Hello,

We film indoors and close to people: house tours, weddings, sports halls. We need a small ducted camera drone with four rotors, flown through video goggles, that can brush a wall or a guest without a propeller touching either. We would take about 50 a year.

It should be of the 105 mm class, measured diagonally between motors, and run the 63.5 mm five-blade propellers we stock. It must pass through a 170 mm square opening. Ready to fly, it must stay under the 250 g legal limit.

It carries a stripped action camera of 30 g, 39 mm high and 9.3 mm thick, which runs on pack voltage. The front of its case has a window 15 to 30 mm above its foot. Our packs are four-cell, 14.8 V, 450 to 650 mAh, about 60 g and 60 mm long, with XT30 plugs. We want about four minutes of flight, and full thrust of at least one and a half times the weight.

The film picture must be free of rotor shake, and level when the craft leans 15 degrees forward. The pilot's own camera must tilt by hand from level to 30 degrees up. We swap the film camera between takes, without tools.

Crashes are routine. A 3 m/s bump into a wall should bend nothing. When a motor does die, we want to change that one without taking the guard off. Use is indoors or in dry weather.

This is a mid-priced product: cost matters, but not more than the picture. It will be built by a small-series workshop that has no budget for moulds and does not work carbon fibre.

Regards

---

## What the brief fixes

The 105 mm diagonal puts the rotors at ±37.1 mm, 74.2 mm apart. Payload is 90 g, so the dry craft may weigh 160 g. I expect about 230 g at take-off, or 0.230 × 9.81 / 4 = 0.56 N a rotor in hover. A 3 m/s bump carries ½ × 0.23 × 3² = 1.0 J, far harsher on the frame than flight.

## Where the propellers, pack and ducts go

| Choice | Taken | Rejected, and why |
|---|---|---|
| Rotor side | Motors hang under one plate, propellers below them | Motors on top: 14 mm motors on the plate's top at z 25 put the hubs at 39 to 43. The 60 mm pack lies crosswise at 37.4 and overlaps the discs, so it would have to rise above them |
| Duct | One clover-shaped band, open to the middle | Four closed rings: about 10 g more, and a separate electronics tub would clear the flight controller's edge by only 0.25 mm |
| Bumper | The duct takes the knock | A separate ring 10 mm outside makes 171 mm before its own thickness |
| Frame | 2.5 mm aluminium plate | Nylon of equal stiffness needs about 3.5 times the thickness and weighs more. Carbon laminate would save about 12 g, but this workshop does not work it |

The deck above the propellers is then free: cameras at the nose, pack near the middle, transmitter and antennas at the tail.

## Rotor drive

At full throttle I expect a propeller to ask 18 mN·m at 39,000 rpm. A 3,800 rpm/V motor gives 2.5 mN·m per ampere after 0.4 A of idle current: 18 / 2.5 + 0.4 = 7.6 A, against 8 A at peak. Four take 30 A, and the flight controller holds the total to 32 A.

My cautious figure for full thrust is 1.9 times the weight. Even then, hover asks 18 / 1.9 = 9.5 mN·m, under the motor's lasting 11; with the weight and drag of the finger grilles this must be worked out again. There is no gearing. Two ball bearings carry each 1.5 mm shaft, and two M2 screws drive the propeller.

If a rotor lifts 2 N, the arm sees at most 2 × 52.5 / (8 × 2.5² / 6) = 13 MPa. Crashes, not thrust, size the plate.

## A duct that is also the bumper

The bore is 67.4 mm, which leaves 33.7 − 31.75 = 1.95 mm at the blade tips. The wall is 1.8 mm thick and 18 mm high, with a lip 77 mm across. Adjacent full lips would overlap at 74.2 mm spacing, so the band bends from lobe to lobe instead. Each lobe wraps about 185 degrees of its rotor. The tub's hollow sides add about 49, and about 63 degrees stay open on either side of it.

Each 8 mm motor screw passes 3.3 mm of hub and 2.5 mm of plate and enters the motor by 2.2 mm. Three screws hold each motor, and the other nine hold the guard while one motor is off.

## Keeping shake out of both pictures

Film camera and pilot's camera share a 1.5 mm platform on four silicone cages, 10 mm between the plates. Isolating only the film camera would leave the pilot's picture shaking. At 5 g, roughly 40 g of platform and cameras put 0.04 × 49 = 2 N on the cages.

The film camera slides sideways into a sleeve tilted 15 degrees. A rib presses it forward and a barb drops into the window in its case; a fingernail frees it. The pilot's camera pivots on its side screws, and two lugs stop it at 0 and at 30 degrees.

## Pack seat and balance

The pack rests on a bar and a padded saddle, both at z 37.4, and the strap runs under both. The seat's middle is 8.6 mm behind the rotors' centre, to balance the cameras. I estimate the centre of mass within about 1 mm of the centre; the pack can be shifted to trim it.

## Pieces, materials and processes

Fifty a year pays for no mould, so every made piece comes from a file.

| Piece | Material | Process and what it asks |
|---|---|---|
| Main plate, camera platform | aluminium 7075-T6, black anodised | routed and drilled from sheet in one set-up; rounded inner corners |
| Guard | PA12 | nylon powder printing; arched spokes need no supports |
| Tub, holder, bracket, bar, saddle, antenna mount | PA12 | nylon powder printing; hollows open so that powder runs out |
| Battery pad | EPDM rubber | cut from 1 mm self-adhesive sheet |
| Foam tape | foam | cut from double-sided sheet |
| Speed and flight controllers | FR4 | etched and reflowed |

Motors, propellers, pilot's camera, radio parts, dampers, grommets, standoffs, plugs, strap and fasteners are bought.

## Boards and leads

The speed controller sits above the plate and the flight controller below it, on the same four standoffs. Only the flight controller, which carries the gyro, floats on grommets. An eight-wire harness joins them through a window in the plate.

Pilot's camera, receiver, transmitter and harness have 3, 4, 5 and 8 poles, so no lead fits the wrong socket. An 18 AWG pair feeds the speed controller from an upright XT30 plug. A thin twisted pair goes on from there to the film camera, at pack voltage. The pilot's camera lead hangs slack, so that it does not bridge the dampers.

## Order of assembly and repair

1. Press the standoffs into the plate. Fit the speed controller with its power leads already soldered.
2. Lower the guard on, then screw and solder each motor while the pads are free.
3. Add the battery seat, the flight controller and the tub.
4. Fit the transmitter, antenna mount, antennas and strap.
5. Build the camera platform aside, draw its dampers into the plate and plug the camera in.
6. Fit the propellers last, from below.

USB and the boot button are reached through the tub's floor.

## Check against the brief

| Target | Verdict |
|---|---|
| 105 mm class, 63.5 mm propellers | Met: 105 mm between motors, 67.4 mm bore |
| 170 mm opening | Met: 151 mm square, 84 mm high |
| Under 250 g ready to fly | To be weighed. The pieces add up to about 140 g dry, so 230 g with payload but without finger grilles |
| Four minutes | Missed with 450 mAh, to be tested with 650. At 90 W, which the finger grilles will raise, and 80% of the charge, 650 mAh gives 0.65 × 14.8 × 0.8 / 90 h = 5.1 min, but 450 mAh only 3.6. If full thrust is only 1.9 times the weight, hover takes at least 4 × 4.2 A × 7.4 V of back-EMF = 124 W, and even 650 mAh gives at most 3.7 min; weight must then come off. Four minutes at 90 W need 4 / 60 × 90 / (14.8 × 0.8) = 0.51 Ah, so I ask the buyer before release: may the smallest packs fly shorter? |
| Thrust 1.5 times weight | To be tested with the finger grilles on; cautious estimate 1.9 without them |
| No blade contact with a wall or person at the side | Met: the blades turn inside the 18 mm band |
| No blade contact with a finger from above or below | Missed: this needs the finger grilles described under this table |
| No shake in the picture | To be tested |
| Level picture at 15 degrees; pilot's camera 0 to 30 | Met: the sleeve's 15 degrees cancel the lean, and the lugs allow 0 to 30 |
| Film camera 39 by 9.3 mm, on pack voltage | Met: the sleeve is 39.5 by 9.6 mm inside, and the twisted pair feeds it |
| Camera swap without tools | Met by the catch; its force is to be tested |
| 3 m/s bump | To be tested: estimated 420 MPa at the end of the plate's nose slot, against 503 at yield; the guard's own stress is still to be worked out |
| One motor changed, guard on | Met, but for a rear motor the strap and the battery seat's three screws come out first, because the saddle overhangs one of its solder pads |
| Indoors or dry weather | Met: dry use asks for no seals |
| Mid-priced | Not costed: parts and labour for 50 a year are to be priced |

A finger can still reach the blades from below or between the spokes, which won't do among guests. Before release, finger grilles above and below the blades must be added, weighed and flown, the lower ones detachable because motors and propellers go in from below: they cost thrust and flight time, and only 250 − 230 = 20 g are left under the legal limit. Their gaps, their fixing and perhaps a deeper band are still to be worked out: the blades pass less than 5 mm above the band's lower edge, so even a fingertip in a gap could reach them. The model doesn't have these grilles yet.

Weak spots still open:

- An upward blow on a front rim may start to bend the arm at about 46 N. As crashes are routine, the plate must be made wider or thicker there.
- The open duct sides give away some of a full duct's thrust; if the thrust test fails, they must be closed further.
- The speed controller bears 32 A only in bursts, cooled by the air that the propellers draw in; how long a burst may last is to be measured.
- The pilot's camera bracket hangs 1.5 mm from the main plate and may just touch it at full sway, which would pass shake to both cameras. The bracket's back must be trimmed to widen the gap.
- There is no fuse; the radio disarms the motors and the plug isolates. I ask the buyer whether that is enough among guests.

design.py (build123d, millimetres) builds the pieces and their assembly, and ends with product, the parts list, where each made piece names the folder of its shop programs. Its other words: bodies: what moves as one, the first standing still; joins: how the copies of a body hold; joints: a tree, each at 0 in the pose drawn; holds_by: the pair that keeps a setting, or hand, or load; stops: copies that meet at the end of a range; springs: their two ends; cables: drawn only; order: each copy with the way it comes from, and how far; show: about six seconds of the product at work; flexes: a piece that bends as the hinge; in_place: wound, tied or threaded where it sits; yearly: how many are made in a year; spec: the ratings, loads, sizes and flows of such a product; drives: what moves each axis; tools: tool points with their payload; balances: it walks, flies, swims or balances. Part 1 of 2:

FILE: design.py
import math

from build123d import *

# The nose points to -y and the drone's left side to +x. Battery and action camera are payload.

# Layout
WHEELBASE = 105
ARM = WHEELBASE / 2
HALF = ARM * math.cos(math.radians(45))
PLATE_T, PLATE_TOP = 2.5, 25
PLATE_UNDER = PLATE_TOP - PLATE_T
# Rotors 1 to 4: side in x, side in y, hand seen from above (1 is anticlockwise), angle of the first blade
ROTORS = [(-1, 1, 1, 20), (-1, -1, -1, 42), (1, 1, -1, 3), (1, -1, 1, 3)]

# M2 fasteners
M2, M2_CLEAR, M2_PITCH, M2_TIP = 2, 2.2, 0.4, 0.2
BUTTON_D, BUTTON_H, BUTTON_KEY = 3.5, 1.1, 1.3
CAP_D, CAP_H, CAP_KEY = 3.8, 2, 1.5
NUT_FLATS, NUT_BODY, NUT_H, NUT_COLLAR = 4, 1.6, 2.2, (3.8, 3.2)  # lock nut with a nylon ring
INSERT_D, INSERT_L, INSERT_HOLE_L = 3, 3, 3.8
LEAD_IN = 0.3  # at the inserts' holes, the eyelets, the pegs, the antenna's socket and the camera's fork
CAMERA_SCREW_L, TUB_SCREW_L, PROP_SCREW_L, MOTOR_SCREW_L = 5, 5, 6, 8
STACK_SCREW_L, SADDLE_SCREW_L, BAR_SCREW_L, BRACKET_SCREW_L, CONTROLLER_SCREW_L = 4, 6, 8, 10, 10
HEAD_ROOM = 4  # counterbore for a button head

# Guard
DUCT_R, DUCT_WALL, DUCT_H, WAIST_R = 33.7, 1.8, 18, 15
LIP_R, LIP_EDGE, LIP_START, LIP_COVE, LIP_ROUND = 38.5, 1.2, 12, 9, 0.8
MOUTH_R, MOUTH_START = 35.3, 14
HUB_D, HUB_T, HUB_EDGE, HUB_HOLE, HUB_RELIEF_D = 16, 3.3, 1, 2.5, 14.8  # the motor screws end 0.7 short of the windings
HUB_TOP = PLATE_TOP + HUB_T
SPOKES, SPOKE_STEP, SPOKE_ROUND = 5, 45, 1.1
SPOKE_ROWS = [(6, 27.9, 2.8, 4.6), (11, 27.4, 3.2, 3.3), (19, 25.5, 3.8, 3), (27, 22.4, 4.4, 3.1), (32, 19.9, 5, 3.8), (35.3, 17.9, 5.4, 6)]  # radius, top, depth, width

# Main plate: the +x half of its outline, nose to tail
PAD_R, ARM_W, SHAFT_RELIEF_D, PLATE_FILLET = 7, 8, 4, 1.2
PLATE_HALF = [(0, -27.5), (11, -27.5), (21, -36), (25, -38.8), (34, -40.8), (30, -28), (18, -15), (20.5, -7), (27.2, -3), (27.2, 3), (20.5, 7), (18, 15), (35, 37), (16, 49.6), (16, 52), (0, 52)]
TAIL_WINDOW = [(15.5, 21.2), (30.5, 36.2), (15.5, 44.5)]
NOSE_SLOT_AT, NOSE_SLOT = (17.5, -27.6), (7, 2.6)
HARNESS_WINDOW, HARNESS_WINDOW_R = 22, 8
DECK_WINDOW_X, DECK_WINDOW, DECK_WINDOW_R = 8.7, (6.6, 16), 2  # they lighten the deck and air the transmitter

# Gimbal dampers and platform. At 60 Shore A the cages carry both cameras to 5 g; full thrust gives 4 g at most.
DAMPERS = [(24.3, -35, 75), (-24.3, -35, 45), (14.7, -20, 60), (-14.7, -20, 30)]  # x, y, angle of a window
EYELET_D, EYELET_HOLE = 11.4, 5.6
CAGE_D, CAGE_H, CAGE_END_D, CAGE_END_T, RIB_W, RIB_T = 11, 10, 7.6, 1, 2.2, 1.6
DAMPER_HEAD_D, DAMPER_HEAD_H, DAMPER_HEAD_RIM, DAMPER_CROWN_D = 7.6, 2, 0.6, 4  # the head's cone leads it through its eyelet
DAMPER_TAIL_D, DAMPER_TAIL_L = 2, 1.5  # what stays of the tail that pulls the head through, once it is snipped off
NECK_GRIP, HEAD_GRIP = 0.2, 0.2  # by so much a neck is thicker than its eyelet and shorter than its plate
PLATFORM_T, NOD = 1.5, 8  # in a full nod each damper gives 1 mm
PLATFORM_UNDER = PLATE_TOP + CAGE_H
PLATFORM_TOP = PLATFORM_UNDER + PLATFORM_T
PLATFORM_HALF = [(0, -37), (23, -37), (23, -32), (17, -28), (17, -21), (11, -21), (7, -26.5), (0, -26.5)]
MOUNT_X, MOUNT_Y = 3, -31.7  # screws through bracket, platform and holder

# Action camera holder: a sleeve for a stripped camera 39 high and 9.3 thick, which slides in from +x until its lens meets the cut.
# The front of the camera's case has a window, 15 to 30 above its foot, that ends at the sleeve's -x edge. The catch drops into it,
# and a fingernail under that edge lets it go.
HOLDER_W, HOLDER_D, HOLDER_H, HOLDER_TILT = 20.4, 12, 43.5, 15
HOLDER_WALL, HOLDER_FLOOR, HOLDER_ROOF, HOLDER_EDGE = 1.2, 2.5, 1.5, 0.6
HOLDER_TOE_Y, HOLDER_TOE_Z = -44, 41.5
HOLDER_FOOT = (13, 7.4, 5)
PRESSER_AT, PRESSER, PRESSER_H, PRESSER_TAPER = (-3.4, 19), (12, 3.6), 0.9, 55  # the camera bends it back 0.6, with about 5 N
CATCH_UP, CATCH_L, CATCH_H, CATCH_LAND, CATCH_RAMP = 25, 10, 1, 1.5, 4  # a barb, square toward -x
LENS_CUT = [(3.5, 40.5), (0.8, 38.4), (0, 35), (1.4, 29.5), (3.4, 24.8), (6.6, 20.4), (10.2, 16)]  # across, up
BACK_CUT_X, BACK_CUT_FROM, BACK_CUT_TO = 3.4, 13, 40.5
BACK_WINDOW_AT, BACK_WINDOW = (-2.4, 32.5), (5.2, 8)

# Flight camera (14 mm nano standard, M2 side threads) and its bracket, from the pivot
PIVOT_Y, PIVOT_Z, TILT_MAX = -43, 25.8, 30
CAMERA_W, CAMERA_H, CAMERA_FRONT, CAMERA_BACK, CAMERA_THREAD_L, CAMERA_EDGE = 14, 12, 3, 6, 3.5, 0.8
CAMERA_NOSE_W, CAMERA_COVER_L, CAMERA_BOSS_D = 11.4, 3.2, 5
LENS_D, LENS_NECK_D, LENS_L, LENS_TIP, LENS_GLASS_D = 10.8, 8, 4.5, 9, 6
LENS_RIM_L, SEAM = 1.6, 0.3  # seams of the lens barrel, the camera's case and the antenna's cap
LENS_PITCH, LENS_THREAD_L = 0.5, 1.8  # M8 lens mount
CHEEK_T, CHEEK_R, CHEEK_EDGE, BRACKET_BACK, CHEEK_NOTCH = 2.4, 4.3, 0.7, 14, (2.4, 4)
WEB_FRONT, WEB_UNDER, WEB_TOP = 8.8, 3.7, 5.2
STOP_W = 2

# Electronics tub: its hollow sides complete the four ducts
TUB_FLOOR_Z, TUB_WALL, TUB_TIP, TUB_TIP_R = 2.1, 1, 27.5, 3.3
TUB_H = PLATE_UNDER - TUB_FLOOR_Z
TUB_SCREW_R, TUB_BOSS_R, TUB_BOSS_H = 24.3, 21.5, 5
TUB_NOTCH_W, TUB_NOTCH_H = 12, 9.5  # the plugs of transmitter and camera go in through these
VENT, VENT_ROWS = (16, 2), (-10.5, -14)
USB_Y, USB_WINDOW, USB_WINDOW_R = 12.4, (16, 9.4), 2  # a straight micro-B plug (grip 10.6 x 8.5) comes up through the floor, beside the boot button

# Boards, on the standard 25.5 mm hole square, turned 45 degrees
STACK_PITCH, STACK_TURN, BOARD_T = 25.5, 45, 1.6
STACK_R = STACK_PITCH / math.sqrt(2)
ESC_W, ESC_CORNER_R, FC_W, FC_CORNER_R = 36, 9, 31.5, 3  # the tub screws' heads pass the speed controller's corners by 0.7
STANDOFF_D, STANDOFF_L, STANDOFF_FLANGE_D, STANDOFF_FLANGE_T = 3.5, 6, 5, 0.5  # pressed in from below; each takes a screw from either end
GROMMET_D, GROMMET_NECK, GROMMET_BORE, GROMMET_LOWER, GROMMET_UPPER, GROMMET_SQUEEZE = 4.6, 3, 2.1, 2.4, 4, 0.3  # the gyro's board floats
GROMMET_H = GROMMET_LOWER + BOARD_T + GROMMET_UPPER
STANDOFF_Z = PLATE_UNDER - STANDOFF_FLANGE_T
ESC_Z = STANDOFF_Z + STANDOFF_L
FC_Z = STANDOFF_Z - GROMMET_UPPER - BOARD_T
MOTOR_PAD_AT, MOTOR_PAD_STEP = 16.3, 4
BATTERY_PAD, BATTERY_HOLE = (15.5, 8.2), 2.1  # plus lies toward the flank
CAMERA_PADS = [(-9, -16.3), (-7.1, -16.3)]  # plus and minus of the action camera

# JST SH sockets and plugs (pitch 1.0). Each lead has a plug of its own size, so none fits another's socket; the transmitter's fifth pole stays empty.
SH_PITCH, SH_BACK, SH_MOUTH, SH_H, SH_WALL, SH_PLUG_OUT, SH_GRIP = 1, 1.7, 2.55, 2.9, 0.4, 1.8, 0.04
HARNESS_POLES, VIDEO_POLES, CAMERA_POLES, RADIO_POLES = 8, 5, 3, 4
HARNESS_SOCKET, VIDEO_SOCKET, CAMERA_SOCKET, RADIO_SOCKET = (-1.5, 0, 0), (12, 0, 0), (-12, 0, 180), (0, -8, 270)  # x and y on the board, and the way that the mouth faces

# Battery seat: the bar's crown and, level with it, a rubber pad on the saddle. The strap runs under both and draws the pack down on them.
BAR_W, BAR_T, BAR_END_R, BAR_RISE, BAR_CROWN, BAR_HEEL, BAR_SINK = 5.6, 2.7, 3.6, 2.1, 7, 13, 1.5
BAR_LUG_AT, BAR_LUG_R = (15, -1.4), 3
SADDLE_W, SADDLE_END, SADDLE_ARM_T, SADDLE_GUSSET, SADDLE_FLOOR_L = 18, 20, 1.2, 5, 6
SADDLE_FOOT_H, SADDLE_FOOT_D, SADDLE_FOOT_TOP_D, SADDLE_SCREW_SEAT = 3, 5.5, 7, 2
PEG_X, PEG_D, PEG_H, PEG_PLAY = 11, 2, 1.4, 0.4  # two pegs set the bar on the saddle
PAD_T, PAD_MARGIN, PAD_CORNER_R = 1, 0.5, 1
SADDLE_Z = ESC_Z + BOARD_T
BAR_Z = SADDLE_Z + SADDLE_FOOT_H
PACK_Z = BAR_Z + BAR_T + BAR_RISE
PACK_Y = (SADDLE_END - BAR_W / 2) / 2  # the middle of the seat, where the pack balances the cameras
STRAP_W, STRAP_T = 12, 1.2
STRAP_SLOT, SLOT_FLOOR = (12.8, 1.8), 0.8  # the floor keeps the strap off the speed controller
STRAP_UNDER, STRAP_BACK = BAR_Z + SLOT_FLOOR + STRAP_T, SADDLE_END + STRAP_T
STRAP_LOOP = [(-14.5, STRAP_UNDER, 5), (STRAP_BACK, STRAP_UNDER, 1.5), (STRAP_BACK, PACK_Z, 2.5), (3, 54.5, 12), (-14.5, 51.5, 7)]  # y, z and radius inside
FOLD_AT, FOLD_D = (-9, 54.6), 4.6
BUCKLE_WIRE, BUCKLE_L, BUCKLE_LEAN = 1.4, 5.5, 12

# Antenna mount, antennas, video transmitter and receiver
FOOT_X, FOOT_Y, FOOT_R, FOOT_T = 12.7, 48, 3.8, 2.8
POST_Y, POST_D, POST_H = 53, 6.5, 14
FLARE_ROWS = [(0, 5.6, 4.2, -1.1), (1.5, 4.2, 3.6, -0.5), (5, 3, 3, 0)]  # the post's root: height, half width, half depth, middle
SOCKET_D, SOCKET_L, ANTENNA_LEAN = 7.5, 11.5, 45
SOCKET_BORE, GRIP_D, GRIP_W, GRIP_L = 3.4, 2.6, 1, 6  # the U.FL plug (2 x 2) passes between four ribs, which then grip the stem
STEM_D, STEM_L, ANTENNA_D, ANTENNA_H, ANTENNA_CONE = 3, 10, 15, 9.5, 2
DIPOLE_D, DIPOLE_L, DIPOLE_Y, DIPOLE_Z, DIPOLE_TIP_D, DIPOLE_TIP_L = 1.6, 48, 57.8, 25.5, 2.6, 5
DIPOLE_HUB_D, CLIP_L, CLIP_D, CLIP_MOUTH, CLIP_GAP = 3, 10, 5.8, 2.4, 2
VTX_SIZE, VTX_Y, SHIELD_SIZE, SHIELD_X, UFL_AT = (24, 16, 1), 35, (10, 9, 1.6), -5, (3, 5.5)
RX_SIZE, RX_Y = (18, 11, 3), -3  # clear of the USB plug
TAPE_SIZE = (16, 10, 1)

# Battery lead: an XT30 plug with the capacitor in its sleeve
LEAD_FOOT, LEAD_LEAN, LEAD_TURN, LEAD_D = (9, 27, 41.3), 16, 60, 2.4
XT30_W, XT30_T, XT30_L, XT30_AT, XT30_PIN_D, XT30_PITCH, XT30_WALL, XT30_DEEP = 10.2, 5.2, 11, 24, 2, 5, 0.6, 6
SLEEVE_WALL, LEAD_WAY = 0.4, [(0, 5.4), (17, 5.8), (XT30_AT, 8)]  # height and width of the leads' way
SLEEVE_ROWS = [(0, 6.8, 4.2), (6, 6.6, 4.2), (17, 7, 4.6), (21, 8.4, 5), (23.6, 11, 6), (34.2, 11, 6)]  # height, width, thickness
CAPACITOR_D, CAPACITOR_L, CAPACITOR_AT = 6.3, 11, (-0.8, -4.5, 7)
POWER_PLUG_SIZE, POWER_PLUG_AT, POWER_PLUG_TURN = (5.8, 4.8, 3.4), (8, -15, 65.2), (70, -30, 0)

# Motor 1106 (four M2 threads on a 9 mm circle), from its mounting face toward the propeller
MOTOR_D, MOTOR_H, MOTOR_PCD, MOTOR_BASE_D, MOTOR_BASE_T, MOTOR_FOOT_W = 14.2, 14, 9, 13.4, 2.5, 3.8
SHAFT_D, SHAFT_END, SHAFT_STUD, GROOVE_D, CIRCLIP_D, CIRCLIP_T, WASHER_D, WASHER_T = 1.5, 0.3, 4, 1.2, 2.8, 0.3, 2.4, 0.2
TUBE_D, TUBE_SHOULDER_D, TUBE_STEP_D = 5, 5.8, 3.2
BEARING_D, BEARING_W, BEARING_RING, BEARING_BALL_D, BEARING_BALLS, BEARING_PLAY, BEARING_Z = 4, 2, 0.4, 0.7, 6, 0.03, (1.2, 8.8)
STATOR_D, STATOR_L, STATOR_Z, SLOTS, TOOTH_W, SHOE_T, SLOT_MOUTH, YOKE_D = 11, 6, 3.7, 9, 1, 0.45, 0.8, 6.2
COIL_T, COIL_ROWS, TAIL_SIZE = 0.6, [(3.2, 2.2), (4.8, 3.2)], (2.8, 3.3, 1.4)
AIR_GAP, MAGNETS, MAGNET_T, MAGNET_ARC = 0.2, 12, 0.9, 25
BELL_T, BELL_RIM_T, BELL_HUB_D, BELL_VENTS, BELL_VENT, BELL_SPIGOT = 2.2, 1.5, 8, 6, (3.2, 1.5), 0.6
SEAT_Z = PLATE_UNDER - MOTOR_H

# Propeller with five blades and a T-mount (shaft 1.5, two M2 screws 5 apart)
PROP_D, PROP_PITCH, BLADES, PROP_HUB_D, PROP_HUB_H, PROP_PCD, PROP_HOLE = 63.5, 42, 5, 9.5, 4, 5, 2.1
BLADE_ROWS = [(3.8, 4.4, 0, 1.2), (8, 6.2, 0.7, 1), (14, 9, 1.4, 0.8), (20, 10.4, 1, 0.7), (26, 10, -0.4, 0.6), (32, 7.5, -2.6, 0.5)]  # radius, chord, lead, thickness
BLADE_ROOT_ANGLE, BLADE_CAMBER, BLADE_CONING = 44, 0.03, 0.04

UP = (Align.CENTER, Align.CENTER, Align.MIN)
DOWN = (Align.CENTER, Align.CENTER, Align.MAX)
FLIP = Rot(180, 0, 0)


def mirrored(half):
    """A whole outline from its +x half, which starts and ends on the centre line."""
    return [*half[1:-1], *((-x, y) for x, y in reversed(half[1:-1]))]


def on_cross(radius):
    return [(radius, 0), (-radius, 0), (0, radius), (0, -radius)]


def motor_holes(sx, sy):
    """The motor's four holes: three screws pass through the hub, and the last hole stays empty."""
    x, y, r = sx * HALF, sy * HALF, MOTOR_PCD / 2
    return [(x - r, y), (x + r, y), (x, y + sy * r), (x, y - sy * r)]


def radial_plane(x, y, angle):
    """An upright plane through x, y: its own x points along angle, its own y is height."""
    way = Vector(1, 0, 0).rotate(Axis.Z, angle)
    return Plane((x, y, 0), way, way.cross(Vector(0, 0, 1)))


def corners(sketch):
    """The vertices at which a sketch's outlines have a kink."""
    kinks = []
    for wire in sketch.wires():
        edges = wire.order_edges()
        kinks += [a @ 1 for a, b in zip(edges, [*edges[1:], edges[0]]) if (a % 1).get_angle(b % 0) > 1]
    return [v for v in sketch.vertices() if any((Vector(v) - kink).length < 0.001 for kink in kinks)]


def driver_notch():
    """The driver's way to the saddle's rear screw."""
    with BuildSketch(mode=Mode.PRIVATE) as notch:
        with Locations((0, STACK_R + HEAD_ROOM / 2)):
            SlotCenterToCenter(HEAD_ROOM, HEAD_ROOM, rotation=90)
    return notch.sketch


STACK_SCREWS = on_cross(STACK_R)  # left, right, rear, front
HUB_SCREWS = [hole for sx, sy, _, _ in ROTORS for hole in motor_holes(sx, sy)[:3]]
DAMPER_SEATS = [(x, y) for x, y, _ in DAMPERS]
FOOT_SCREWS = [(FOOT_X, FOOT_Y), (-FOOT_X, FOOT_Y)]
MOUNT_SCREWS = [(MOUNT_X, MOUNT_Y), (-MOUNT_X, MOUNT_Y)]


# Printed pieces
def make_guard():
    outer = DUCT_R + DUCT_WALL
    waist = HALF + math.sqrt((outer + WAIST_R) ** 2 - HALF**2)
    turn = math.degrees(math.asin(HALF / (outer + WAIST_R)))  # half the bend of a waist
    with BuildSketch(radial_plane(HALF, HALF, -turn)) as band:
        with BuildLine():
            Polyline((DUCT_R, MOUTH_START), (DUCT_R, 0), (outer, 0), (outer, LIP_START))
            RadiusArc((outer, LIP_START), (LIP_R, DUCT_H - LIP_EDGE), LIP_COVE)
            Polyline((LIP_R, DUCT_H - LIP_EDGE), (LIP_R, DUCT_H), (MOUTH_R, DUCT_H))
            TangentArc((DUCT_R, MOUTH_START), (MOUTH_R, DUCT_H), tangent=(0, 1))
        make_face()
        fillet(band.vertices().group_by(Axis.Y)[-1], LIP_ROUND)
    with BuildPart() as spoke:
        for radius, top, depth, width in SPOKE_ROWS:
            with BuildSketch(Plane.YZ.offset(radius)):
                with Locations((0, top - depth / 2)):
                    RectangleRounded(width, depth, SPOKE_ROUND)
        loft()
    with BuildPart() as lobe:
        revolve(band.sketch, Axis((HALF, HALF, 0), (0, 0, 1)), 90 + 2 * turn)
        revolve(band.sketch, Axis((waist, 0, 0), (0, 0, 1)), 2 * turn)
        with Locations((HALF, HALF, PLATE_TOP)):
            Cylinder(HUB_D / 2, HUB_T, align=UP)
        fillet(lobe.edges().group_by(Axis.Z)[-1], HUB_EDGE)
        with Locations((HALF, HALF)):
            with PolarLocations(0, SPOKES, 45 - SPOKES // 2 * SPOKE_STEP, SPOKES * SPOKE_STEP):
                add(spoke.part)
        with Locations((HALF, HALF, PLATE_TOP)):
            Cylinder(HUB_RELIEF_D / 2, PLATE_T, align=DOWN, mode=Mode.SUBTRACT)  # room for the arm's end
    with BuildPart() as guard:
        with PolarLocations(0, len(ROTORS)):
            add(lobe.part)
        with BuildSketch(Plane.XY.offset(PLATE_TOP)):
            with Locations(HUB_SCREWS):
                Circle(M2_CLEAR / 2)
            with GridLocations(2 * HALF, 2 * HALF, 2, 2):
                Circle(HUB_HOLE / 2)
        extrude(amount=HUB_T, mode=Mode.SUBTRACT)
    return guard.part


def make_camera_holder():
    """Origin: the middle of the foot's underside."""
    front = Plane((0, HOLDER_TOE_Y - MOUNT_Y, HOLDER_TOE_Z - PLATFORM_TOP), (1, 0, 0), Vector(0, -1, 0).rotate(Axis.X, -HOLDER_TILT))
    side = HOLDER_W / 2
    with BuildPart() as holder:
        with BuildSketch(front):
            Rectangle(HOLDER_W, HOLDER_H, align=(Align.CENTER, Align.MIN))
        extrude(amount=-HOLDER_D)
        fillet(holder.edges().filter_by(Axis.X), HOLDER_EDGE)
        Box(*HOLDER_FOOT, align=UP)
        with BuildSketch(front.offset(-HOLDER_WALL)):
            with Locations((0, HOLDER_FLOOR)):
                Rectangle(HOLDER_W, HOLDER_H - HOLDER_FLOOR - HOLDER_ROOF, align=(Align.CENTER, Align.MIN))
        extrude(amount=2 * HOLDER_WALL - HOLDER_D, mode=Mode.SUBTRACT)
        with BuildSketch(front.offset(HOLDER_WALL - HOLDER_D)):  # presses the camera on the front wall
            with Locations(PRESSER_AT):
                SlotOverall(*PRESSER)
        extrude(amount=PRESSER_H, taper=PRESSER_TAPER)
        with BuildSketch(Plane(front.from_local_coords((-side, CATCH_UP, -HOLDER_WALL)), (1, 0, 0), front.y_dir)):  # catch
            Polygon((0, 0), (CATCH_LAND + CATCH_RAMP, 0), (CATCH_LAND, CATCH_H), (0, CATCH_H), align=None)
        extrude(amount=CATCH_L / 2, both=True)
        with BuildSketch(front):  # clears the lens
            with BuildLine():
                Spline(*LENS_CUT)
                Polyline(LENS_CUT[-1], (side, LENS_CUT[0][1]), LENS_CUT[0])
            make_face()
        extrude(amount=-HOLDER_WALL, mode=Mode.SUBTRACT)
        with BuildSketch(front.offset(-HOLDER_D)):  # clears the camera's power socket and its button
            with Locations((BACK_CUT_X, BACK_CUT_FROM)):
                RectangleRounded(HOLDER_W, BACK_CUT_TO - BACK_CUT_FROM, HOLDER_EDGE, align=Align.MIN)
            with Locations(BACK_WINDOW_AT):
                RectangleRounded(*BACK_WINDOW, HOLDER_EDGE)
        extrude(amount=HOLDER_WALL, mode=Mode.SUBTRACT)
        with Locations([Pos(x, 0) * FLIP for x, _ in MOUNT_SCREWS]):
            CounterSinkHole(INSERT_D / 2, INSERT_D / 2 + LEAD_IN, INSERT_HOLE_L, 90)
    return holder.part


def make_camera_bracket():
    """Origin: the middle of the flight camera's pivot."""
    inner, tilt = CAMERA_W / 2, math.radians(TILT_MAX)
    knee = -CAMERA_BACK * math.tan(tilt / 2)
    with BuildPart() as bracket:
        with BuildSketch(Plane.YZ.offset(inner)):  # cheek
            Circle(CHEEK_R)
            Polygon((0, -CHEEK_R), (BRACKET_BACK, -CHEEK_R), (BRACKET_BACK, WEB_TOP), (WEB_FRONT, WEB_TOP), (0, CHEEK_R), align=None)
        extrude(amount=CHEEK_T)
        fillet(bracket.faces().sort_by(Axis.X)[-1].edges(), CHEEK_EDGE)
        with Locations(Plane.YZ.offset(inner + CHEEK_T)):
            Hole(M2_CLEAR / 2)
        with BuildSketch():  # leads the camera in
            Polygon((inner, -CHEEK_R), (inner + 2 * LEAD_IN, -CHEEK_R), (inner, -CHEEK_R + 4 * LEAD_IN), align=None)
        extrude(amount=CHEEK_R, both=True, mode=Mode.SUBTRACT)
        with BuildSketch(Plane.YZ.offset(inner)):  # the camera's back meets this lug at both ends of its tilt
            slope_top = (WEB_FRONT, knee + (WEB_FRONT - CAMERA_BACK) / math.tan(tilt))
            Polygon((CAMERA_BACK, -CHEEK_R), (BRACKET_BACK, -CHEEK_R), (BRACKET_BACK, WEB_TOP), (WEB_FRONT, WEB_TOP), slope_top, (CAMERA_BACK, knee), align=None)
        extrude(amount=-STOP_W)
        mirror(about=Plane.YZ)
        with BuildSketch(Plane.YZ):
            with Locations((BRACKET_BACK, 0)):
                Rectangle(*CHEEK_NOTCH)
        extrude(amount=inner + CHEEK_T, both=True, mode=Mode.SUBTRACT)
        with Locations((0, (WEB_FRONT + BRACKET_BACK) / 2, WEB_UNDER)):
            Box(CAMERA_W, BRACKET_BACK - WEB_FRONT, PLATFORM_UNDER - PIVOT_Z - WEB_UNDER, align=UP)
        with Locations([(x, y - PIVOT_Y) for x, y in MOUNT_SCREWS]):
            Hole(M2_CLEAR / 2)
    return bracket.part


def make_electronics_tub():
    """Origin: the middle of the floor's underside."""
    with BuildSketch() as star:
        Rectangle(2 * TUB_TIP, 2 * TUB_TIP)
        with PolarLocations(ARM, len(ROTORS), 45):
            Circle(DUCT_R, mode=Mode.SUBTRACT)
        fillet(star.vertices(), TUB_TIP_R)
    with BuildPart() as room:
        with BuildSketch(Plane.XY.offset(TUB_WALL)):
            add(star.sketch)
            offset(amount=-TUB_WALL)
        extrude(amount=TUB_H)
        with Locations((0, 0, TUB_H)):  # a boss for an insert in each corner
            with PolarLocations(TUB_BOSS_R, 4):
                Box(TUB_TIP - TUB_BOSS_R, TUB_TIP, TUB_BOSS_H, align=(Align.MIN, Align.CENTER, Align.MAX), mode=Mode.SUBTRACT)
    with BuildPart() as tub:
        extrude(star.sketch, TUB_H)
        add(room.part, mode=Mode.SUBTRACT)
        with Locations([(x, y, TUB_H) for x, y in on_cross(TUB_SCREW_R)]):
            CounterSinkHole(INSERT_D / 2, INSERT_D / 2 + LEAD_IN, INSERT_HOLE_L, 90)
        with Locations(Pos(0, 0, TUB_H)):
            with PolarLocations(ARM - DUCT_R, 2, STACK_TURN):
                Box(4 * TUB_WALL, TUB_NOTCH_W, TUB_NOTCH_H, align=DOWN, mode=Mode.SUBTRACT)
        with BuildSketch(Plane.XY.rotated((0, 0, STACK_TURN))):
            with Locations([(0, row) for row in VENT_ROWS]):
                SlotOverall(*VENT)
            with Locations((0, USB_Y)):
                RectangleRounded(*USB_WINDOW, USB_WINDOW_R)
        extrude(amount=TUB_WALL, mode=Mode.SUBTRACT)
    return tub.part


def make_battery_bar():
    """Origin: the middle of its underside."""
    end = STACK_R + BAR_END_R
    side = [(0, 0), (end, 0), (end, BAR_T), (BAR_HEEL, BAR_T), (BAR_CROWN, BAR_T + BAR_RISE), (0, BAR_T + BAR_RISE)]
    with BuildPart() as bar:
        with BuildSketch() as plan:
            Rectangle(2 * STACK_R, BAR_W)
            with GridLocations(2 * STACK_R, 0, 2, 1):
                Circle(BAR_END_R)
            with Locations(BAR_LUG_AT, (-BAR_LUG_AT[0], BAR_LUG_AT[1])):
                Circle(BAR_LUG_R)
            fillet(corners(plan.sketch_local), PLATE_FILLET)
        extrude(amount=BAR_RISE + BAR_T)
        with BuildSketch(Plane.XZ):
            Polygon(*mirrored(side), align=None)
            with Locations((0, SLOT_FLOOR)):
                Rectangle(*STRAP_SLOT, align=(Align.CENTER, Align.MIN), mode=Mode.SUBTRACT)
        extrude(amount=BAR_W, both=True, mode=Mode.INTERSECT)
        with Locations([(x, y, BAR_T) for x, y in STACK_SCREWS[:2]]):  # the heads lie below the face, out of the pack's reach
            CounterBoreHole(M2_CLEAR / 2, HEAD_ROOM / 2, BAR_SINK)
        with GridLocations(2 * PEG_X, 0, 2, 1):
            Cylinder((PEG_D + PEG_PLAY) / 2, PEG_H + PEG_PLAY, align=UP, mode=Mode.SUBTRACT)
    return bar.part


def make_battery_saddle():
    """It stands on three of the stack's screws and carries the bar. Origin: on the middle of the speed controller"""
    front, side, way = BAR_W / 2, SADDLE_W / 2, STRAP_SLOT[0] / 2
    floor, top = SADDLE_FOOT_H + SLOT_FLOOR, PACK_Z - PAD_T - SADDLE_Z
    with BuildPart() as saddle:
        with BuildSketch(Plane.XY.offset(SADDLE_FOOT_H)):  # arm under the bar
            Polygon((way, -front), (STACK_R, -front), (STACK_R, front), (side + SADDLE_GUSSET, front), (side, front + SADDLE_GUSSET), (way, front + SADDLE_GUSSET), align=None)
        extrude(amount=-SADDLE_ARM_T)
        with Locations((PEG_X, 0, SADDLE_FOOT_H)):
            Cylinder(PEG_D / 2, PEG_H, align=UP)
        chamfer(saddle.edges().group_by(Axis.Z)[-1], LEAD_IN)
        mirror(about=Plane.YZ)
        with BuildSketch(Plane.YZ):
            Polygon((front + PEG_PLAY, SADDLE_FOOT_H), (SADDLE_END, SADDLE_FOOT_H), (SADDLE_END, top), (front + PEG_PLAY, top), align=None)
        extrude(amount=side, both=True)
        with BuildSketch(Plane.YZ) as tunnel:  # the strap's way, with a floor over the rear foot and a round edge to turn on
            step, roof = SADDLE_END - SADDLE_FLOOR_L, floor + STRAP_SLOT[1]
            Polygon((0, SADDLE_FOOT_H), (step, SADDLE_FOOT_H), (step, floor), (SADDLE_END + STRAP_T, floor), (SADDLE_END + STRAP_T, top), (SADDLE_END, top), (SADDLE_END, roof), (0, roof), align=None)
            fillet(tunnel.vertices().sort_by_distance((SADDLE_END, roof))[0], SLOT_FLOOR)
        extrude(amount=way, both=True, mode=Mode.SUBTRACT)
        with Locations(STACK_SCREWS[:3]):
            Cone(SADDLE_FOOT_D / 2, SADDLE_FOOT_TOP_D / 2, SADDLE_FOOT_H, align=UP)
            Hole(M2_CLEAR / 2)
        with BuildSketch(Plane.XY.offset(SADDLE_SCREW_SEAT)):  # the rear screw's head lies under the strap
            add(driver_notch())
        extrude(amount=top, mode=Mode.SUBTRACT)
    return saddle.part


def make_antenna_mount():
    """Origin: under the foot, between its two screws."""
    back, clip = POST_Y - FOOT_Y, (DIPOLE_Y - FOOT_Y, DIPOLE_Z - PLATE_TOP)
    knee = Location((0, back, POST_H), (-ANTENNA_LEAN, 0, 0))
    mouth = knee * Pos(0, 0, SOCKET_L)
    with BuildPart() as mount:
        with BuildSketch():
            SlotCenterToCenter(2 * FOOT_X, 2 * FOOT_R)
            Polygon((-FOOT_X, FOOT_R), (FOOT_X, FOOT_R), (CLIP_L / 2, back + POST_D / 2), (-CLIP_L / 2, back + POST_D / 2), align=None)
            with GridLocations(2 * FOOT_X, 0, 2, 1):
                Circle(M2_CLEAR / 2, mode=Mode.SUBTRACT)
        extrude(amount=FOOT_T)
        with Locations((0, back)):
            Cylinder(POST_D / 2, POST_H, align=UP)
        for height, half_width, half_depth, middle in FLARE_ROWS:
            with BuildSketch(Plane.XY.offset(FOOT_T + height)):
                with Locations((0, back + middle)):
                    Ellipse(half_width, half_depth)
        loft()
        with Locations(knee):
            Sphere(POST_D / 2)
            Cone(POST_D / 2, SOCKET_D / 2, SOCKET_L, align=UP)
        with Locations(mouth):
            Hole(SOCKET_BORE / 2, 2 * SOCKET_L)
        with BuildSketch(mouth):  # four ribs
            for angle in (0, 90):
                Rectangle(SOCKET_BORE + GRIP_W, GRIP_W, rotation=angle)
        extrude(amount=-GRIP_L)
        with Locations(mouth):
            CounterSinkHole(GRIP_D / 2, SOCKET_BORE / 2 + LEAD_IN, GRIP_L, 60)
        with BuildSketch(Plane.YZ.offset(CLIP_GAP / 2), Plane.YZ.offset(-CLIP_L / 2)):  # two clips for the T antenna, whose lead passes between them
            with Locations(clip):
                Circle(CLIP_D / 2)
                Circle(DIPOLE_HUB_D / 2, mode=Mode.SUBTRACT)
                Rectangle(CLIP_D, CLIP_MOUTH, align=(Align.MIN, Align.CENTER), mode=Mode.SUBTRACT)
        extrude(amount=(CLIP_L - CLIP_GAP) / 2)
    return mount.part


# Routed and cut pieces
def plate_holes():
    """The main plate's drilled holes, by diameter."""
    return {
        M2_CLEAR: [*(hole for sx, sy, _, _ in ROTORS for hole in motor_holes(sx, sy)), *on_cross(TUB_SCREW_R), *FOOT_SCREWS],
        STANDOFF_D: STACK_SCREWS,
        SHAFT_RELIEF_D: [(sx * HALF, sy * HALF) for sx, sy, _, _ in ROTORS],
    }


def platform_holes():
    return {M2_CLEAR: MOUNT_SCREWS}


def make_main_plate():
    with BuildPart() as plate:
        with BuildSketch() as outline:
            Polygon(*mirrored(PLATE_HALF), align=None)
            for angle in (45, -45):
                Rectangle(WHEELBASE, ARM_W, rotation=angle)
            with PolarLocations(ARM, len(ROTORS), 45):
                Circle(PAD_R)
            with Locations(DAMPER_SEATS):
                Circle(EYELET_D / 2)
            Polygon(*TAIL_WINDOW, align=None, mode=Mode.SUBTRACT)
            Polygon(*[(-x, y) for x, y in reversed(TAIL_WINDOW)], align=None, mode=Mode.SUBTRACT)
            fillet(corners(outline.sketch_local), PLATE_FILLET)
            with Locations(NOSE_SLOT_AT, (-NOSE_SLOT_AT[0], NOSE_SLOT_AT[1])):
                SlotOverall(*NOSE_SLOT, mode=Mode.SUBTRACT)
            RectangleRounded(HARNESS_WINDOW, HARNESS_WINDOW, HARNESS_WINDOW_R, rotation=STACK_TURN, mode=Mode.SUBTRACT)
            with Locations((DECK_WINDOW_X, VTX_Y), (-DECK_WINDOW_X, VTX_Y)):
                RectangleRounded(*DECK_WINDOW, DECK_WINDOW_R, mode=Mode.SUBTRACT)
        extrude(amount=PLATE_T)
        with Locations([(x, y, PLATE_T) for x, y in DAMPER_SEATS]):
            CounterSinkHole(EYELET_HOLE / 2, EYELET_HOLE / 2 + LEAD_IN, PLATE_T, 90)
        for diameter, places in plate_holes().items():
            with Locations(places):
                Hole(diameter / 2)
    return plate.part


def make_camera_platform():
    """It is fitted with this top face down, toward the dampers' cages."""
    with BuildPart() as platform:
        with BuildSketch() as outline:
            Polygon(*mirrored(PLATFORM_HALF), align=None)
            with Locations(DAMPER_SEATS):
                Circle(EYELET_D / 2)
            fillet(corners(outline.sketch_local), PLATE_FILLET)
        extrude(amount=PLATFORM_T)
        with Locations([(x, y, PLATFORM_T) for x, y in DAMPER_SEATS]):
            CounterSinkHole(EYELET_HOLE / 2, EYELET_HOLE / 2 + LEAD_IN, PLATFORM_T, 90)
        for diameter, places in platform_holes().items():
            with Locations(places):
                Hole(diameter / 2)
    return platform.part


def make_battery_pad():
    """Origin: over the middle of the bar"""
    front, back = BAR_W / 2 + PEG_PLAY + PAD_MARGIN, SADDLE_END - PAD_MARGIN
    with BuildPart() as pad:
        with BuildSketch() as outline:
            with Locations((0, (front + back) / 2)):
                Rectangle(SADDLE_W - 2 * PAD_MARGIN, back - front)
            add(driver_notch(), mode=Mode.SUBTRACT)
            fillet(corners(outline.sketch_local), PAD_CORNER_R)
        extrude(amount=PAD_T)
    return pad.part


def make_foam_tape():
    with BuildPart() as tape:
        with BuildSketch():
            RectangleRounded(*TAPE_SIZE[:2], TAPE_SIZE[2])
        extrude(amount=TAPE_SIZE[2])
    return tape.part


# Circuit boards, bare
def stack_board(width, corner, hole):
    with BuildPart() as board:
        with BuildSketch():
            RectangleRounded(width, width, corner)
            with GridLocations(STACK_PITCH, STACK_PITCH, 2, 2):
                Circle(hole / 2, mode=Mode.SUBTRACT)
        extrude(amount=BOARD_T)
    return board.part


def make_speed_controller():
    with BuildPart() as board:
        add(stack_board(ESC_W, ESC_CORNER_R, M2_CLEAR))
        with Locations(BATTERY_PAD, (BATTERY_PAD[0], -BATTERY_PAD[1])):
            Hole(BATTERY_HOLE / 2)
    return board.part


def make_flight_controller():
    return stack_board(FC_W, FC_CORNER_R, GROMMET_NECK)


# The bought motor, part by part
def make_motor_base():
    top = BEARING_Z[1] + BEARING_W
    with BuildPart() as base:
        with BuildSketch():
            for angle in (0, 90):
                SlotOverall(MOTOR_BASE_D, MOTOR_FOOT_W, rotation=angle)
            with PolarLocations(MOTOR_PCD / 2, 4):
                Circle(M2 / 2, mode=Mode.SUBTRACT)
        extrude(amount=MOTOR_BASE_T)
        Cylinder(TUBE_SHOULDER_D / 2, STATOR_Z, align=UP)
        Cylinder(TUBE_D / 2, top, align=UP)
        Hole(TUBE_STEP_D / 2)
        Cylinder(BEARING_D / 2, BEARING_Z[0] + BEARING_W, align=UP, mode=Mode.SUBTRACT)
        with Locations((0, 0, top)):
            Cylinder(BEARING_D / 2, BEARING_W, align=DOWN, mode=Mode.SUBTRACT)
    return base.part


def make_motor_stator():
    with BuildPart() as stator:
        with BuildSketch(Plane.XY.offset(STATOR_Z)):
            Circle(STATOR_D / 2)
            Circle(STATOR_D / 2 - SHOE_T, mode=Mode.SUBTRACT)
            with PolarLocations(STATOR_D / 2, SLOTS, 180 / SLOTS):
                Rectangle(4 * SHOE_T, SLOT_MOUTH, mode=Mode.SUBTRACT)
            with PolarLocations(0, SLOTS):
                Rectangle((STATOR_D - SHOE_T) / 2, TOOTH_W, align=(Align.MIN, Align.CENTER))
            Circle(YOKE_D / 2)
            Circle(TUBE_D / 2, mode=Mode.SUBTRACT)
        extrude(amount=STATOR_L)
    return stator.part


def make_motor_winding():
    """Nine coils, the wires that link them, and the sleeved tails that leave between two feet of the base."""
    middle, (root, _), (tip, _) = STATOR_Z + STATOR_L / 2, *COIL_ROWS
    with BuildPart() as coil:
        for radius, width in COIL_ROWS:
            with BuildSketch(Plane.YZ.offset(radius)):
                with Locations((0, middle)):
                    RectangleRounded(width, STATOR_L + 2 * COIL_T, COIL_T * 1.5)
        loft(ruled=True)
        with Locations((0, 0, middle)):
            Box(STATOR_D, TOOTH_W, STATOR_L, mode=Mode.SUBTRACT)
    with BuildPart() as winding:
        with PolarLocations(0, SLOTS):
            add(coil.part)
        with BuildSketch(Plane.XY.offset(STATOR_Z - COIL_T / 3)):
            Circle(tip - COIL_T / 3)
            Circle(root + COIL_T, mode=Mode.SUBTRACT)
        extrude(amount=-COIL_T)
        with Locations(Rot(0, 0, 45) * Pos(tip - COIL_T / 2, 0, (MOTOR_BASE_T - TAIL_SIZE[2]) / 2)):
            Box(*TAIL_SIZE, align=(Align.MIN, Align.CENTER, Align.MIN))
            Box(COIL_T, TOOTH_W, MOTOR_BASE_T, align=UP)
    return winding.part


def ball_race():
    with BuildPart(mode=Mode.PRIVATE) as race:
        with Locations((0, 0, BEARING_W / 2)):
            Torus((BEARING_D + SHAFT_D) / 4, BEARING_BALL_D / 2 + BEARING_PLAY)
    return race.part


def make_motor_bearing_outer_ring():
    """Ball bearing 681X-ZZ, 1.5 x 4 x 2, with its two shields."""
    with BuildPart() as ring:
        Cylinder(BEARING_D / 2, BEARING_W, align=UP)
        Hole(SHAFT_D / 2 + BEARING_RING + BEARING_PLAY)
        add(ball_race(), mode=Mode.SUBTRACT)
    return ring.part


def make_motor_bearing_inner_ring():
    with BuildPart() as ring:
        Cylinder(SHAFT_D / 2 + BEARING_RING, BEARING_W, align=UP)
        Hole(SHAFT_D / 2)
        with Locations((0, 0, BEARING_W / 2)):
            with PolarLocations((BEARING_D + SHAFT_D) / 4, BEARING_BALLS, 180 / BEARING_BALLS):
                Sphere(BEARING_BALL_D / 2)
    return ring.part


def make_motor_shaft():
    with BuildPart() as shaft:
        with Locations((0, 0, SHAFT_END)):
            Cylinder(SHAFT_D / 2, MOTOR_H + SHAFT_STUD - SHAFT_END, align=UP)
        chamfer(shaft.edges().filter_by(GeomType.CIRCLE), M2_TIP)
        with BuildSketch(Plane.XY.offset(BEARING_Z[0] - WASHER_T)):
            Circle(SHAFT_D)
            Circle(GROOVE_D / 2, mode=Mode.SUBTRACT)
        extrude(amount=-CIRCLIP_T, mode=Mode.SUBTRACT)
    return shaft.part


def make_motor_washer():
    with BuildPart() as washer:
        with Locations((0, 0, BEARING_Z[0])):
            Cylinder(WASHER_D / 2, WASHER_T, align=DOWN)
        Hole(SHAFT_D / 2)
    return washer.part


def make_motor_clip():
    with BuildPart() as clip:
        with BuildSketch(Plane.XY.offset(BEARING_Z[0] - WASHER_T)):
            Circle(CIRCLIP_D / 2)
            Circle(GROOVE_D / 2, mode=Mode.SUBTRACT)
            Rectangle(CIRCLIP_D, GROOVE_D - M2_TIP, align=(Align.MIN, Align.CENTER), mode=Mode.SUBTRACT)
        extrude(amount=-CIRCLIP_T)
    return clip.part


def make_motor_rotor_ring():
    with BuildPart() as ring:
        with BuildSketch(Plane.XY.offset(STATOR_Z)):
            Circle(MOTOR_D / 2)
            Circle(STATOR_D / 2 + AIR_GAP + MAGNET_T, mode=Mode.SUBTRACT)
        extrude(amount=MOTOR_H - BELL_T - STATOR_Z)
    return ring.part


def make_motor_magnet():
    with BuildPart() as magnet:
        with BuildSketch(Plane.XZ):
            with Locations((STATOR_D / 2 + AIR_GAP, STATOR_Z)):
                Rectangle(MAGNET_T, STATOR_L, align=Align.MIN)
        revolve(axis=Axis.Z, revolution_arc=MAGNET_ARC)
    return magnet.part


def make_motor_bell():
    under, inside = MOTOR_H - BELL_T, STATOR_D / 2 + AIR_GAP
    with BuildPart() as bell:
        with Locations((0, 0, under)):
            Cylinder(MOTOR_D / 2, BELL_RIM_T, align=UP)
            chamfer(bell.edges().group_by(Axis.Z)[-1], BELL_SPIGOT)
            Cylinder(BELL_HUB_D / 2, BELL_T, align=UP)
            Cylinder(inside + MAGNET_T, BELL_SPIGOT, align=DOWN)
            Cylinder(inside + MAGNET_T / 3, BELL_SPIGOT, align=DOWN, mode=Mode.SUBTRACT)
            Cylinder(SHAFT_D / 2 + BEARING_RING, under - BEARING_Z[1] - BEARING_W, align=DOWN)  # bears on the inner ring
        with BuildSketch():
            Circle(SHAFT_D / 2)
            with GridLocations(PROP_PCD, 0, 2, 1):
                Circle(M2 / 2)
            with PolarLocations((BELL_HUB_D / 2 + inside) / 2, BELL_VENTS, 180 / BELL_VENTS):
                SlotOverall(*BELL_VENT, rotation=90)
        extrude(amount=MOTOR_H, mode=Mode.SUBTRACT)
    return bell.part


# Other bought pieces
def make_damper():
    """Origin: on the main plate's top face."""
    end, bulge, neck = CAGE_END_D / 2, CAGE_D / 2, (EYELET_HOLE + NECK_GRIP) / 2
    head, tail = DAMPER_HEAD_D / 2, DAMPER_TAIL_D / 2
    with BuildPart() as damper:
        with BuildSketch(Plane.XZ):
            with BuildLine():
                outside = ThreePointArc((end, 0), (bulge, CAGE_H / 2), (end, CAGE_H))
                inside = ThreePointArc((end - RIB_T, 0), (bulge - RIB_T, CAGE_H / 2), (end - RIB_T, CAGE_H))
                Line(outside @ 0, inside @ 0)
                Line(outside @ 1, inside @ 1)
            make_face()
        revolve(axis=Axis.Z)
        with BuildSketch():  # four ribs stay
            for angle in (45, -45):
                Rectangle(2 * CAGE_D, RIB_W, rotation=angle)
        extrude(amount=CAGE_H, mode=Mode.INTERSECT)
        with BuildSketch(Plane.XZ):
            for face, way, plate in ((0, -1, PLATE_T - HEAD_GRIP), (CAGE_H, 1, PLATFORM_T - HEAD_GRIP)):
                crown = plate + DAMPER_HEAD_H
                steps = [(0, -CAGE_END_T), (end, -CAGE_END_T), (end, 0), (neck, 0), (neck, plate), (head, plate), (head, plate + DAMPER_HEAD_RIM),
                         (DAMPER_CROWN_D / 2, crown), (tail, crown), (tail, crown + DAMPER_TAIL_L), (0, crown + DAMPER_TAIL_L)]
                Polygon(*[(r, face + way * z) for r, z in steps][::way], align=None)
        revolve(axis=Axis.Z)
    return damper.part


def make_propeller_ccw():
    """Origin: the face that seats on the motor; the blades' suction faces look up."""
    with BuildPart() as blade:
        for radius, chord, lead, thickness in BLADE_ROWS:
            angle = min(math.degrees(math.atan(PROP_PITCH / (2 * math.pi * radius))), BLADE_ROOT_ANGLE)
            with BuildSketch(Plane.YZ.offset(radius) * Location((lead, BLADE_CONING * (radius - PROP_HUB_D / 2) - PROP_HUB_H / 2), angle)):
                with BuildLine():
                    for side in (1, -1):
                        Spline((-chord / 2, 0), (chord / 8, BLADE_CAMBER * chord + side * thickness / 2), (chord / 2, 0))
                make_face()
        loft()
        Cylinder(PROP_D / 2, 4 * PROP_HUB_H, mode=Mode.INTERSECT)
    with BuildPart() as propeller:
        Cylinder(PROP_HUB_D / 2, PROP_HUB_H, align=DOWN)
        with PolarLocations(0, BLADES):
            add(blade.part)
        Hole(SHAFT_D / 2)
        with GridLocations(PROP_PCD, 0, 2, 1):
            Hole(PROP_HOLE / 2)
    return propeller.part


def make_propeller_cw():
    with BuildPart() as propeller:
        add(make_propeller_ccw())
        mirror(about=Plane.XZ, mode=Mode.REPLACE)
    return propeller.part


def make_flight_camera():
    """Origin: the middle of its pivot; it looks toward -y."""
    with BuildPart() as camera:
        with BuildSketch(Plane.XZ.offset(CAMERA_FRONT)):
            RectangleRounded(CAMERA_NOSE_W, CAMERA_H - CAMERA_EDGE, CAMERA_EDGE)
        extrude(amount=-CAMERA_FRONT - CAMERA_BACK)
        chamfer(camera.edges().group_by(Axis.Y)[0], CAMERA_EDGE / 2)
        with BuildSketch(Plane.XZ):  # seam of the front shell
            RectangleRounded(CAMERA_NOSE_W, CAMERA_H - CAMERA_EDGE, CAMERA_EDGE)
            offset(amount=-SEAM, mode=Mode.SUBTRACT)
        extrude(amount=SEAM, mode=Mode.SUBTRACT)
        with BuildSketch(Plane.XZ.offset(-CAMERA_BACK)):  # back cover
            RectangleRounded(CAMERA_W, CAMERA_H, CAMERA_EDGE)
        extrude(amount=CAMERA_COVER_L)
        Cylinder(CAMERA_BOSS_D / 2, CAMERA_W, rotation=(0, 90, 0))
        with BuildSketch(Plane.XZ.offset(CAMERA_FRONT)):
            Circle(LENS_NECK_D / 2)
        extrude(amount=-LENS_THREAD_L, mode=Mode.SUBTRACT)
        with BuildSketch(Plane.YZ.offset(CAMERA_W / 2), Plane.ZY.offset(CAMERA_W / 2)):
            Circle(M2 / 2)
        extrude(amount=-CAMERA_THREAD_L, mode=Mode.SUBTRACT)
    return camera.part


def make_camera_lens():
    with BuildPart() as lens:
        with BuildSketch(Plane.XY):
            with BuildLine():
                rim = LENS_D / 2 - CAMERA_EDGE
                Polyline((0, LENS_L - LENS_TIP), (LENS_D / 2, LENS_L - LENS_TIP), (LENS_D / 2, CAMERA_EDGE / 2 - LENS_TIP), (rim, -LENS_TIP), (LENS_GLASS_D / 2, CAMERA_EDGE - LENS_TIP))
                TangentArc((0, -LENS_TIP), (LENS_GLASS_D / 2, CAMERA_EDGE - LENS_TIP), tangent=(1, 0))
                Line((0, -LENS_TIP), (0, LENS_L - LENS_TIP))
            make_face()
            with Locations((LENS_D / 2, LENS_RIM_L - LENS_TIP)):  # seam behind the front ring
                Rectangle(2 * SEAM, SEAM, mode=Mode.SUBTRACT)
        revolve(axis=Axis.Y)
        with BuildSketch(Plane.XZ.offset(LENS_TIP - LENS_L)):
            Circle(LENS_NECK_D / 2)
        extrude(amount=CAMERA_FRONT - LENS_THREAD_L + LENS_L - LENS_TIP)
    return lens.part


def make_video_transmitter():
    length, width, thickness = VTX_SIZE
    with BuildPart() as transmitter:
        with BuildSketch():
            RectangleRounded(length, width, thickness)
        extrude(amount=thickness)
        with Locations((*UFL_AT, thickness)):
            Cylinder(thickness, 2 * thickness, align=UP)  # U.FL socket and the antenna's plug
        with Locations((length / 4, -thickness, thickness)):
            Box(4 * thickness, 4 * thickness, thickness, align=UP)  # amplifier
            with GridLocations(7 * thickness, 2 * thickness, 2, 4):
                Box(1.6 * thickness, 0.8 * thickness, 0.8 * thickness, align=UP)
    return transmitter.part


def make_transmitter_shield():
    with BuildPart() as shield:
        with Locations((SHIELD_X, 0, VTX_SIZE[2])):
            Box(*SHIELD_SIZE, align=UP)
        chamfer(shield.edges().group_by(Axis.Z)[-1], M2_TIP)
    return shield.part


def make_receiver():
    with BuildPart() as receiver:
        Box(*RX_SIZE, align=UP)
        fillet(receiver.edges().filter_by(Axis.X), RX_SIZE[2] / 6)  # its shrink sleeve
    return receiver.part

def make_video_antenna():
    """Origin: where the cap sits on the mount."""
    with BuildPart() as antenna:
        with BuildSketch(Plane.XZ) as profile:
            Polygon((0, 0), (SOCKET_D / 2, 0), (ANTENNA_D / 2, ANTENNA_CONE), (ANTENNA_D / 2, ANTENNA_CONE + ANTENNA_H), (0, ANTENNA_CONE + ANTENNA_H), align=None)
            fillet(profile.vertices().group_by(Axis.X)[-1], ANTENNA_CONE / 2)
            with Locations((ANTENNA_D / 2, 2 * ANTENNA_CONE)):  # seam between cap and base
                Rectangle(2 * SEAM, SEAM, mode=Mode.SUBTRACT)
        revolve(axis=Axis.Z)
    return antenna.part


def make_antenna_stem():
    """The rubber sheath under the cap, which the mount's ribs squeeze by an eighth"""
    with BuildPart() as stem:
        Cylinder(STEM_D / 2, STEM_L, align=DOWN)
        chamfer(stem.edges().group_by(Axis.Z)[0], LEAD_IN)
    return stem.part


def make_receiver_antenna():
    """Two wires in a soft sheath, which is thicker where the lead joins them."""
    with BuildPart() as dipole:
        Cylinder(DIPOLE_D / 2, DIPOLE_L - 2 * DIPOLE_TIP_L, rotation=(0, 90, 0))
        Cylinder(DIPOLE_HUB_D / 2, CLIP_L, rotation=(0, 90, 0))
    return dipole.part


def make_antenna_tip():
    with BuildPart() as tip:
        Cylinder(DIPOLE_TIP_D / 2, DIPOLE_TIP_L, rotation=(0, 90, 0))
        fillet(tip.edges().filter_by(GeomType.CIRCLE), DIPOLE_TIP_D / 4)
    return tip.part


def make_battery_strap():
    with BuildSketch() as loop:
        Polygon(*[(y, z) for y, z, _ in STRAP_LOOP], align=None)
        for y, z, radius in STRAP_LOOP:
            fillet(loop.vertices().sort_by_distance((y, z))[0], radius)
    with BuildPart() as strap:
        with BuildSketch(Plane.YZ):
            add(loop.sketch)
            offset(amount=STRAP_T)
            with Locations(FOLD_AT):  # where it folds back through the buckle
                Circle(FOLD_D / 2)
                Circle(BUCKLE_WIRE / 2, mode=Mode.SUBTRACT)
            add(loop.sketch, mode=Mode.SUBTRACT)
        extrude(amount=STRAP_W / 2, both=True)
    return strap.part


def make_strap_buckle():
    """Origin: the middle of the bar that the strap folds round."""
    with BuildPart() as buckle:
        with BuildLine(Plane.XY) as ring:
            side = STRAP_W / 2 + 1.5 * BUCKLE_WIRE
            FilletPolyline((side, 0), (side, BUCKLE_L), (-side, BUCKLE_L), (-side, 0), radius=BUCKLE_WIRE, close=True)
        with BuildSketch(Plane.YZ):
            Circle(BUCKLE_WIRE / 2)
        sweep(path=ring.line)
    return buckle.part


def xt30_outline(inset=0):
    """The XT30's keyed section: one end rounder than the other."""
    with BuildSketch(mode=Mode.PRIVATE) as outline:
        Rectangle(XT30_W - 2 * inset, XT30_T - 2 * inset)
        fillet(outline.vertices().group_by(Axis.X)[0], XT30_T / 2 - XT30_WALL - inset)
        fillet(outline.vertices().group_by(Axis.X)[-1], 2.5 * XT30_WALL - inset)
    return outline.sketch


def make_battery_plug():
    """Origin, as for its pins, sleeve and capacitor: the sleeve's lower end."""
    with BuildPart() as plug:
        with BuildSketch(Plane.XY.offset(XT30_AT)):
            add(xt30_outline())
            with GridLocations(XT30_PITCH, 0, 2, 1):
                Circle(XT30_PIN_D / 2, mode=Mode.SUBTRACT)
        extrude(amount=XT30_L)
        with BuildSketch(Plane.XY.offset(XT30_AT + XT30_L)):
            add(xt30_outline(XT30_WALL))
        extrude(amount=-XT30_DEEP, mode=Mode.SUBTRACT)
    return plug.part


def make_plug_pin():
    with BuildPart() as pin:
        with Locations((0, 0, XT30_AT)):
            Cylinder(XT30_PIN_D / 2, XT30_L - 2 * XT30_WALL, align=UP)
        fillet(pin.edges().group_by(Axis.Z)[-1], XT30_WALL)
    return pin.part


def make_capacitor():
    with BuildPart() as capacitor:
        with Locations(CAPACITOR_AT):
            Cylinder(CAPACITOR_D / 2, CAPACITOR_L, align=UP)
        fillet(capacitor.edges().filter_by(GeomType.CIRCLE), 2 * SLEEVE_WALL)
    return capacitor.part


def make_plug_sleeve():
    x, y, z = CAPACITOR_AT
    with BuildPart() as bulge:
        with BuildSketch(Plane.XY.offset(z - 2 * SLEEVE_WALL)):
            with Locations((x, y + LEAD_D / 2)):
                SlotCenterToCenter(LEAD_D, CAPACITOR_D + 2 * SLEEVE_WALL, rotation=90)
        extrude(amount=CAPACITOR_L + 4 * SLEEVE_WALL)
        fillet(bulge.edges().filter_by(Axis.Z, reverse=True), 4 * SLEEVE_WALL)
    with BuildPart() as sleeve:
        for height, width, thickness in SLEEVE_ROWS:
            with BuildSketch(Plane.XY.offset(height)):
                RectangleRounded(width, thickness, 4 * SLEEVE_WALL)
        loft(ruled=True)
        add(bulge.part)
        add(make_capacitor(), mode=Mode.SUBTRACT)
        with Locations((x, y / 2, z + CAPACITOR_L)):  # way of the capacitor's legs
            Box(LEAD_D, -y, LEAD_D, align=DOWN, mode=Mode.SUBTRACT)
        with BuildSketch(Plane.XY.offset(XT30_AT)):
            add(xt30_outline())
        extrude(amount=XT30_L, mode=Mode.SUBTRACT)
        for height, width in LEAD_WAY:
            with BuildSketch(Plane.XY.offset(height)):
                SlotOverall(width, LEAD_D + SLEEVE_WALL / 4)
        loft(ruled=True, mode=Mode.SUBTRACT)
    return sleeve.part


def make_camera_power_plug():
    """Three-pole plug; its wires enter at z = 0."""
    width, length, thickness = POWER_PLUG_SIZE
    with BuildPart() as plug:
        Box(thickness, width, length, align=UP)
        Box(thickness + SH_WALL, width + 2 * SH_WALL, 2 * SH_WALL, align=UP)
        with Locations((-thickness / 2, 0, length)):
            with GridLocations(0, width / 3, 1, 3):
                Box(2 * SH_WALL, 2 * SH_WALL, length - 4 * SH_WALL, align=DOWN, mode=Mode.SUBTRACT)
    return plug.part


def make_sh_socket(poles):
    """Side entry, on the board at z = 0, mouth toward +x."""
    with BuildPart() as socket:
        with Locations((SH_MOUTH, 0)):
            Box(SH_BACK + SH_MOUTH, (poles + 2) * SH_PITCH, SH_H, align=(Align.MAX, Align.CENTER, Align.MIN))
        add(make_sh_plug(poles, grip=0), mode=Mode.SUBTRACT)
    return socket.part


def make_sh_plug(poles, grip=SH_GRIP):
    with BuildPart() as plug:
        with BuildSketch(Plane.YZ.offset(-SH_WALL)) as section:
            with Locations((0, SH_H / 2)):
                Rectangle((poles + 1) * SH_PITCH + grip, SH_H - 2 * SH_WALL + grip)
            chamfer(section.vertices().group_by(Axis.Y)[-1], SH_WALL)  # the key
        extrude(amount=SH_WALL + SH_MOUTH + SH_PLUG_OUT)
    return plug.part


def make_board_grommet():
    with BuildPart() as grommet:
        for z, flange in ((0, GROMMET_LOWER), (GROMMET_LOWER + BOARD_T, GROMMET_UPPER)):
            with Locations((0, 0, z)):
                Cylinder(GROMMET_D / 2, flange, align=UP)
        Cylinder(GROMMET_NECK / 2, GROMMET_H, align=UP)
        Hole(GROMMET_BORE / 2)
    return grommet.part


def make_standoff():
    """Origin: the flange's outer face. Its knurl is not drawn"""
    with BuildPart() as standoff:
        Cylinder(STANDOFF_FLANGE_D / 2, STANDOFF_FLANGE_T, align=UP)
        Cylinder(STANDOFF_D / 2, STANDOFF_L, align=UP)
        chamfer(standoff.edges().group_by(Axis.Z)[-1], M2_TIP)
        Hole(M2 / 2)
    return standoff.part


def make_screw(length, cap=False):
    """M2, with a button head or a cap head; origin under the head."""
    head, height, key = (CAP_D, CAP_H, CAP_KEY) if cap else (BUTTON_D, BUTTON_H, BUTTON_KEY)
    with BuildPart() as screw:
        Cylinder(head / 2, height, align=UP)
        fillet(screw.edges().group_by(Axis.Z)[-1], M2_TIP if cap else height - M2_TIP)
        Cylinder(M2 / 2, length, align=DOWN)
        chamfer(screw.edges().group_by(Axis.Z)[0], M2_TIP)
        with BuildSketch(Plane.XY.offset(height)):
            RegularPolygon(key / 2, 6, major_radius=False)
        extrude(amount=-0.6 * height, mode=Mode.SUBTRACT)
    return screw.part


def make_lock_nut():
    with BuildPart() as nut:
        with BuildSketch():
            RegularPolygon(NUT_FLATS / 2, 6, major_radius=False)
        extrude(amount=NUT_BODY)
        with Locations((0, 0, NUT_BODY)):
            Cone(NUT_COLLAR[0] / 2, NUT_COLLAR[1] / 2, NUT_H - NUT_BODY, align=UP)
        Hole(M2 / 2)
    return nut.part


def make_insert():
    with BuildPart() as insert:
        Cylinder(INSERT_D / 2, INSERT_L, align=DOWN)
        Hole(M2 / 2)
    return insert.part


# Places
STATORS = [Pos(sx * HALF, sy * HALF, PLATE_UNDER) * Rot(0, 0, math.degrees(math.atan2(-sy, -sx)) + 45) * FLIP for sx, sy, _, _ in ROTORS]
BELLS = [Pos(sx * HALF, sy * HALF, PLATE_UNDER) * Rot(0, 0, angle) * FLIP for sx, sy, _, angle in ROTORS]
PROPELLERS = [Pos(sx * HALF, sy * HALF, SEAT_Z) * Rot(0, 0, angle) for sx, sy, _, angle in ROTORS]
PIVOT = Pos(0, PIVOT_Y, PIVOT_Z)
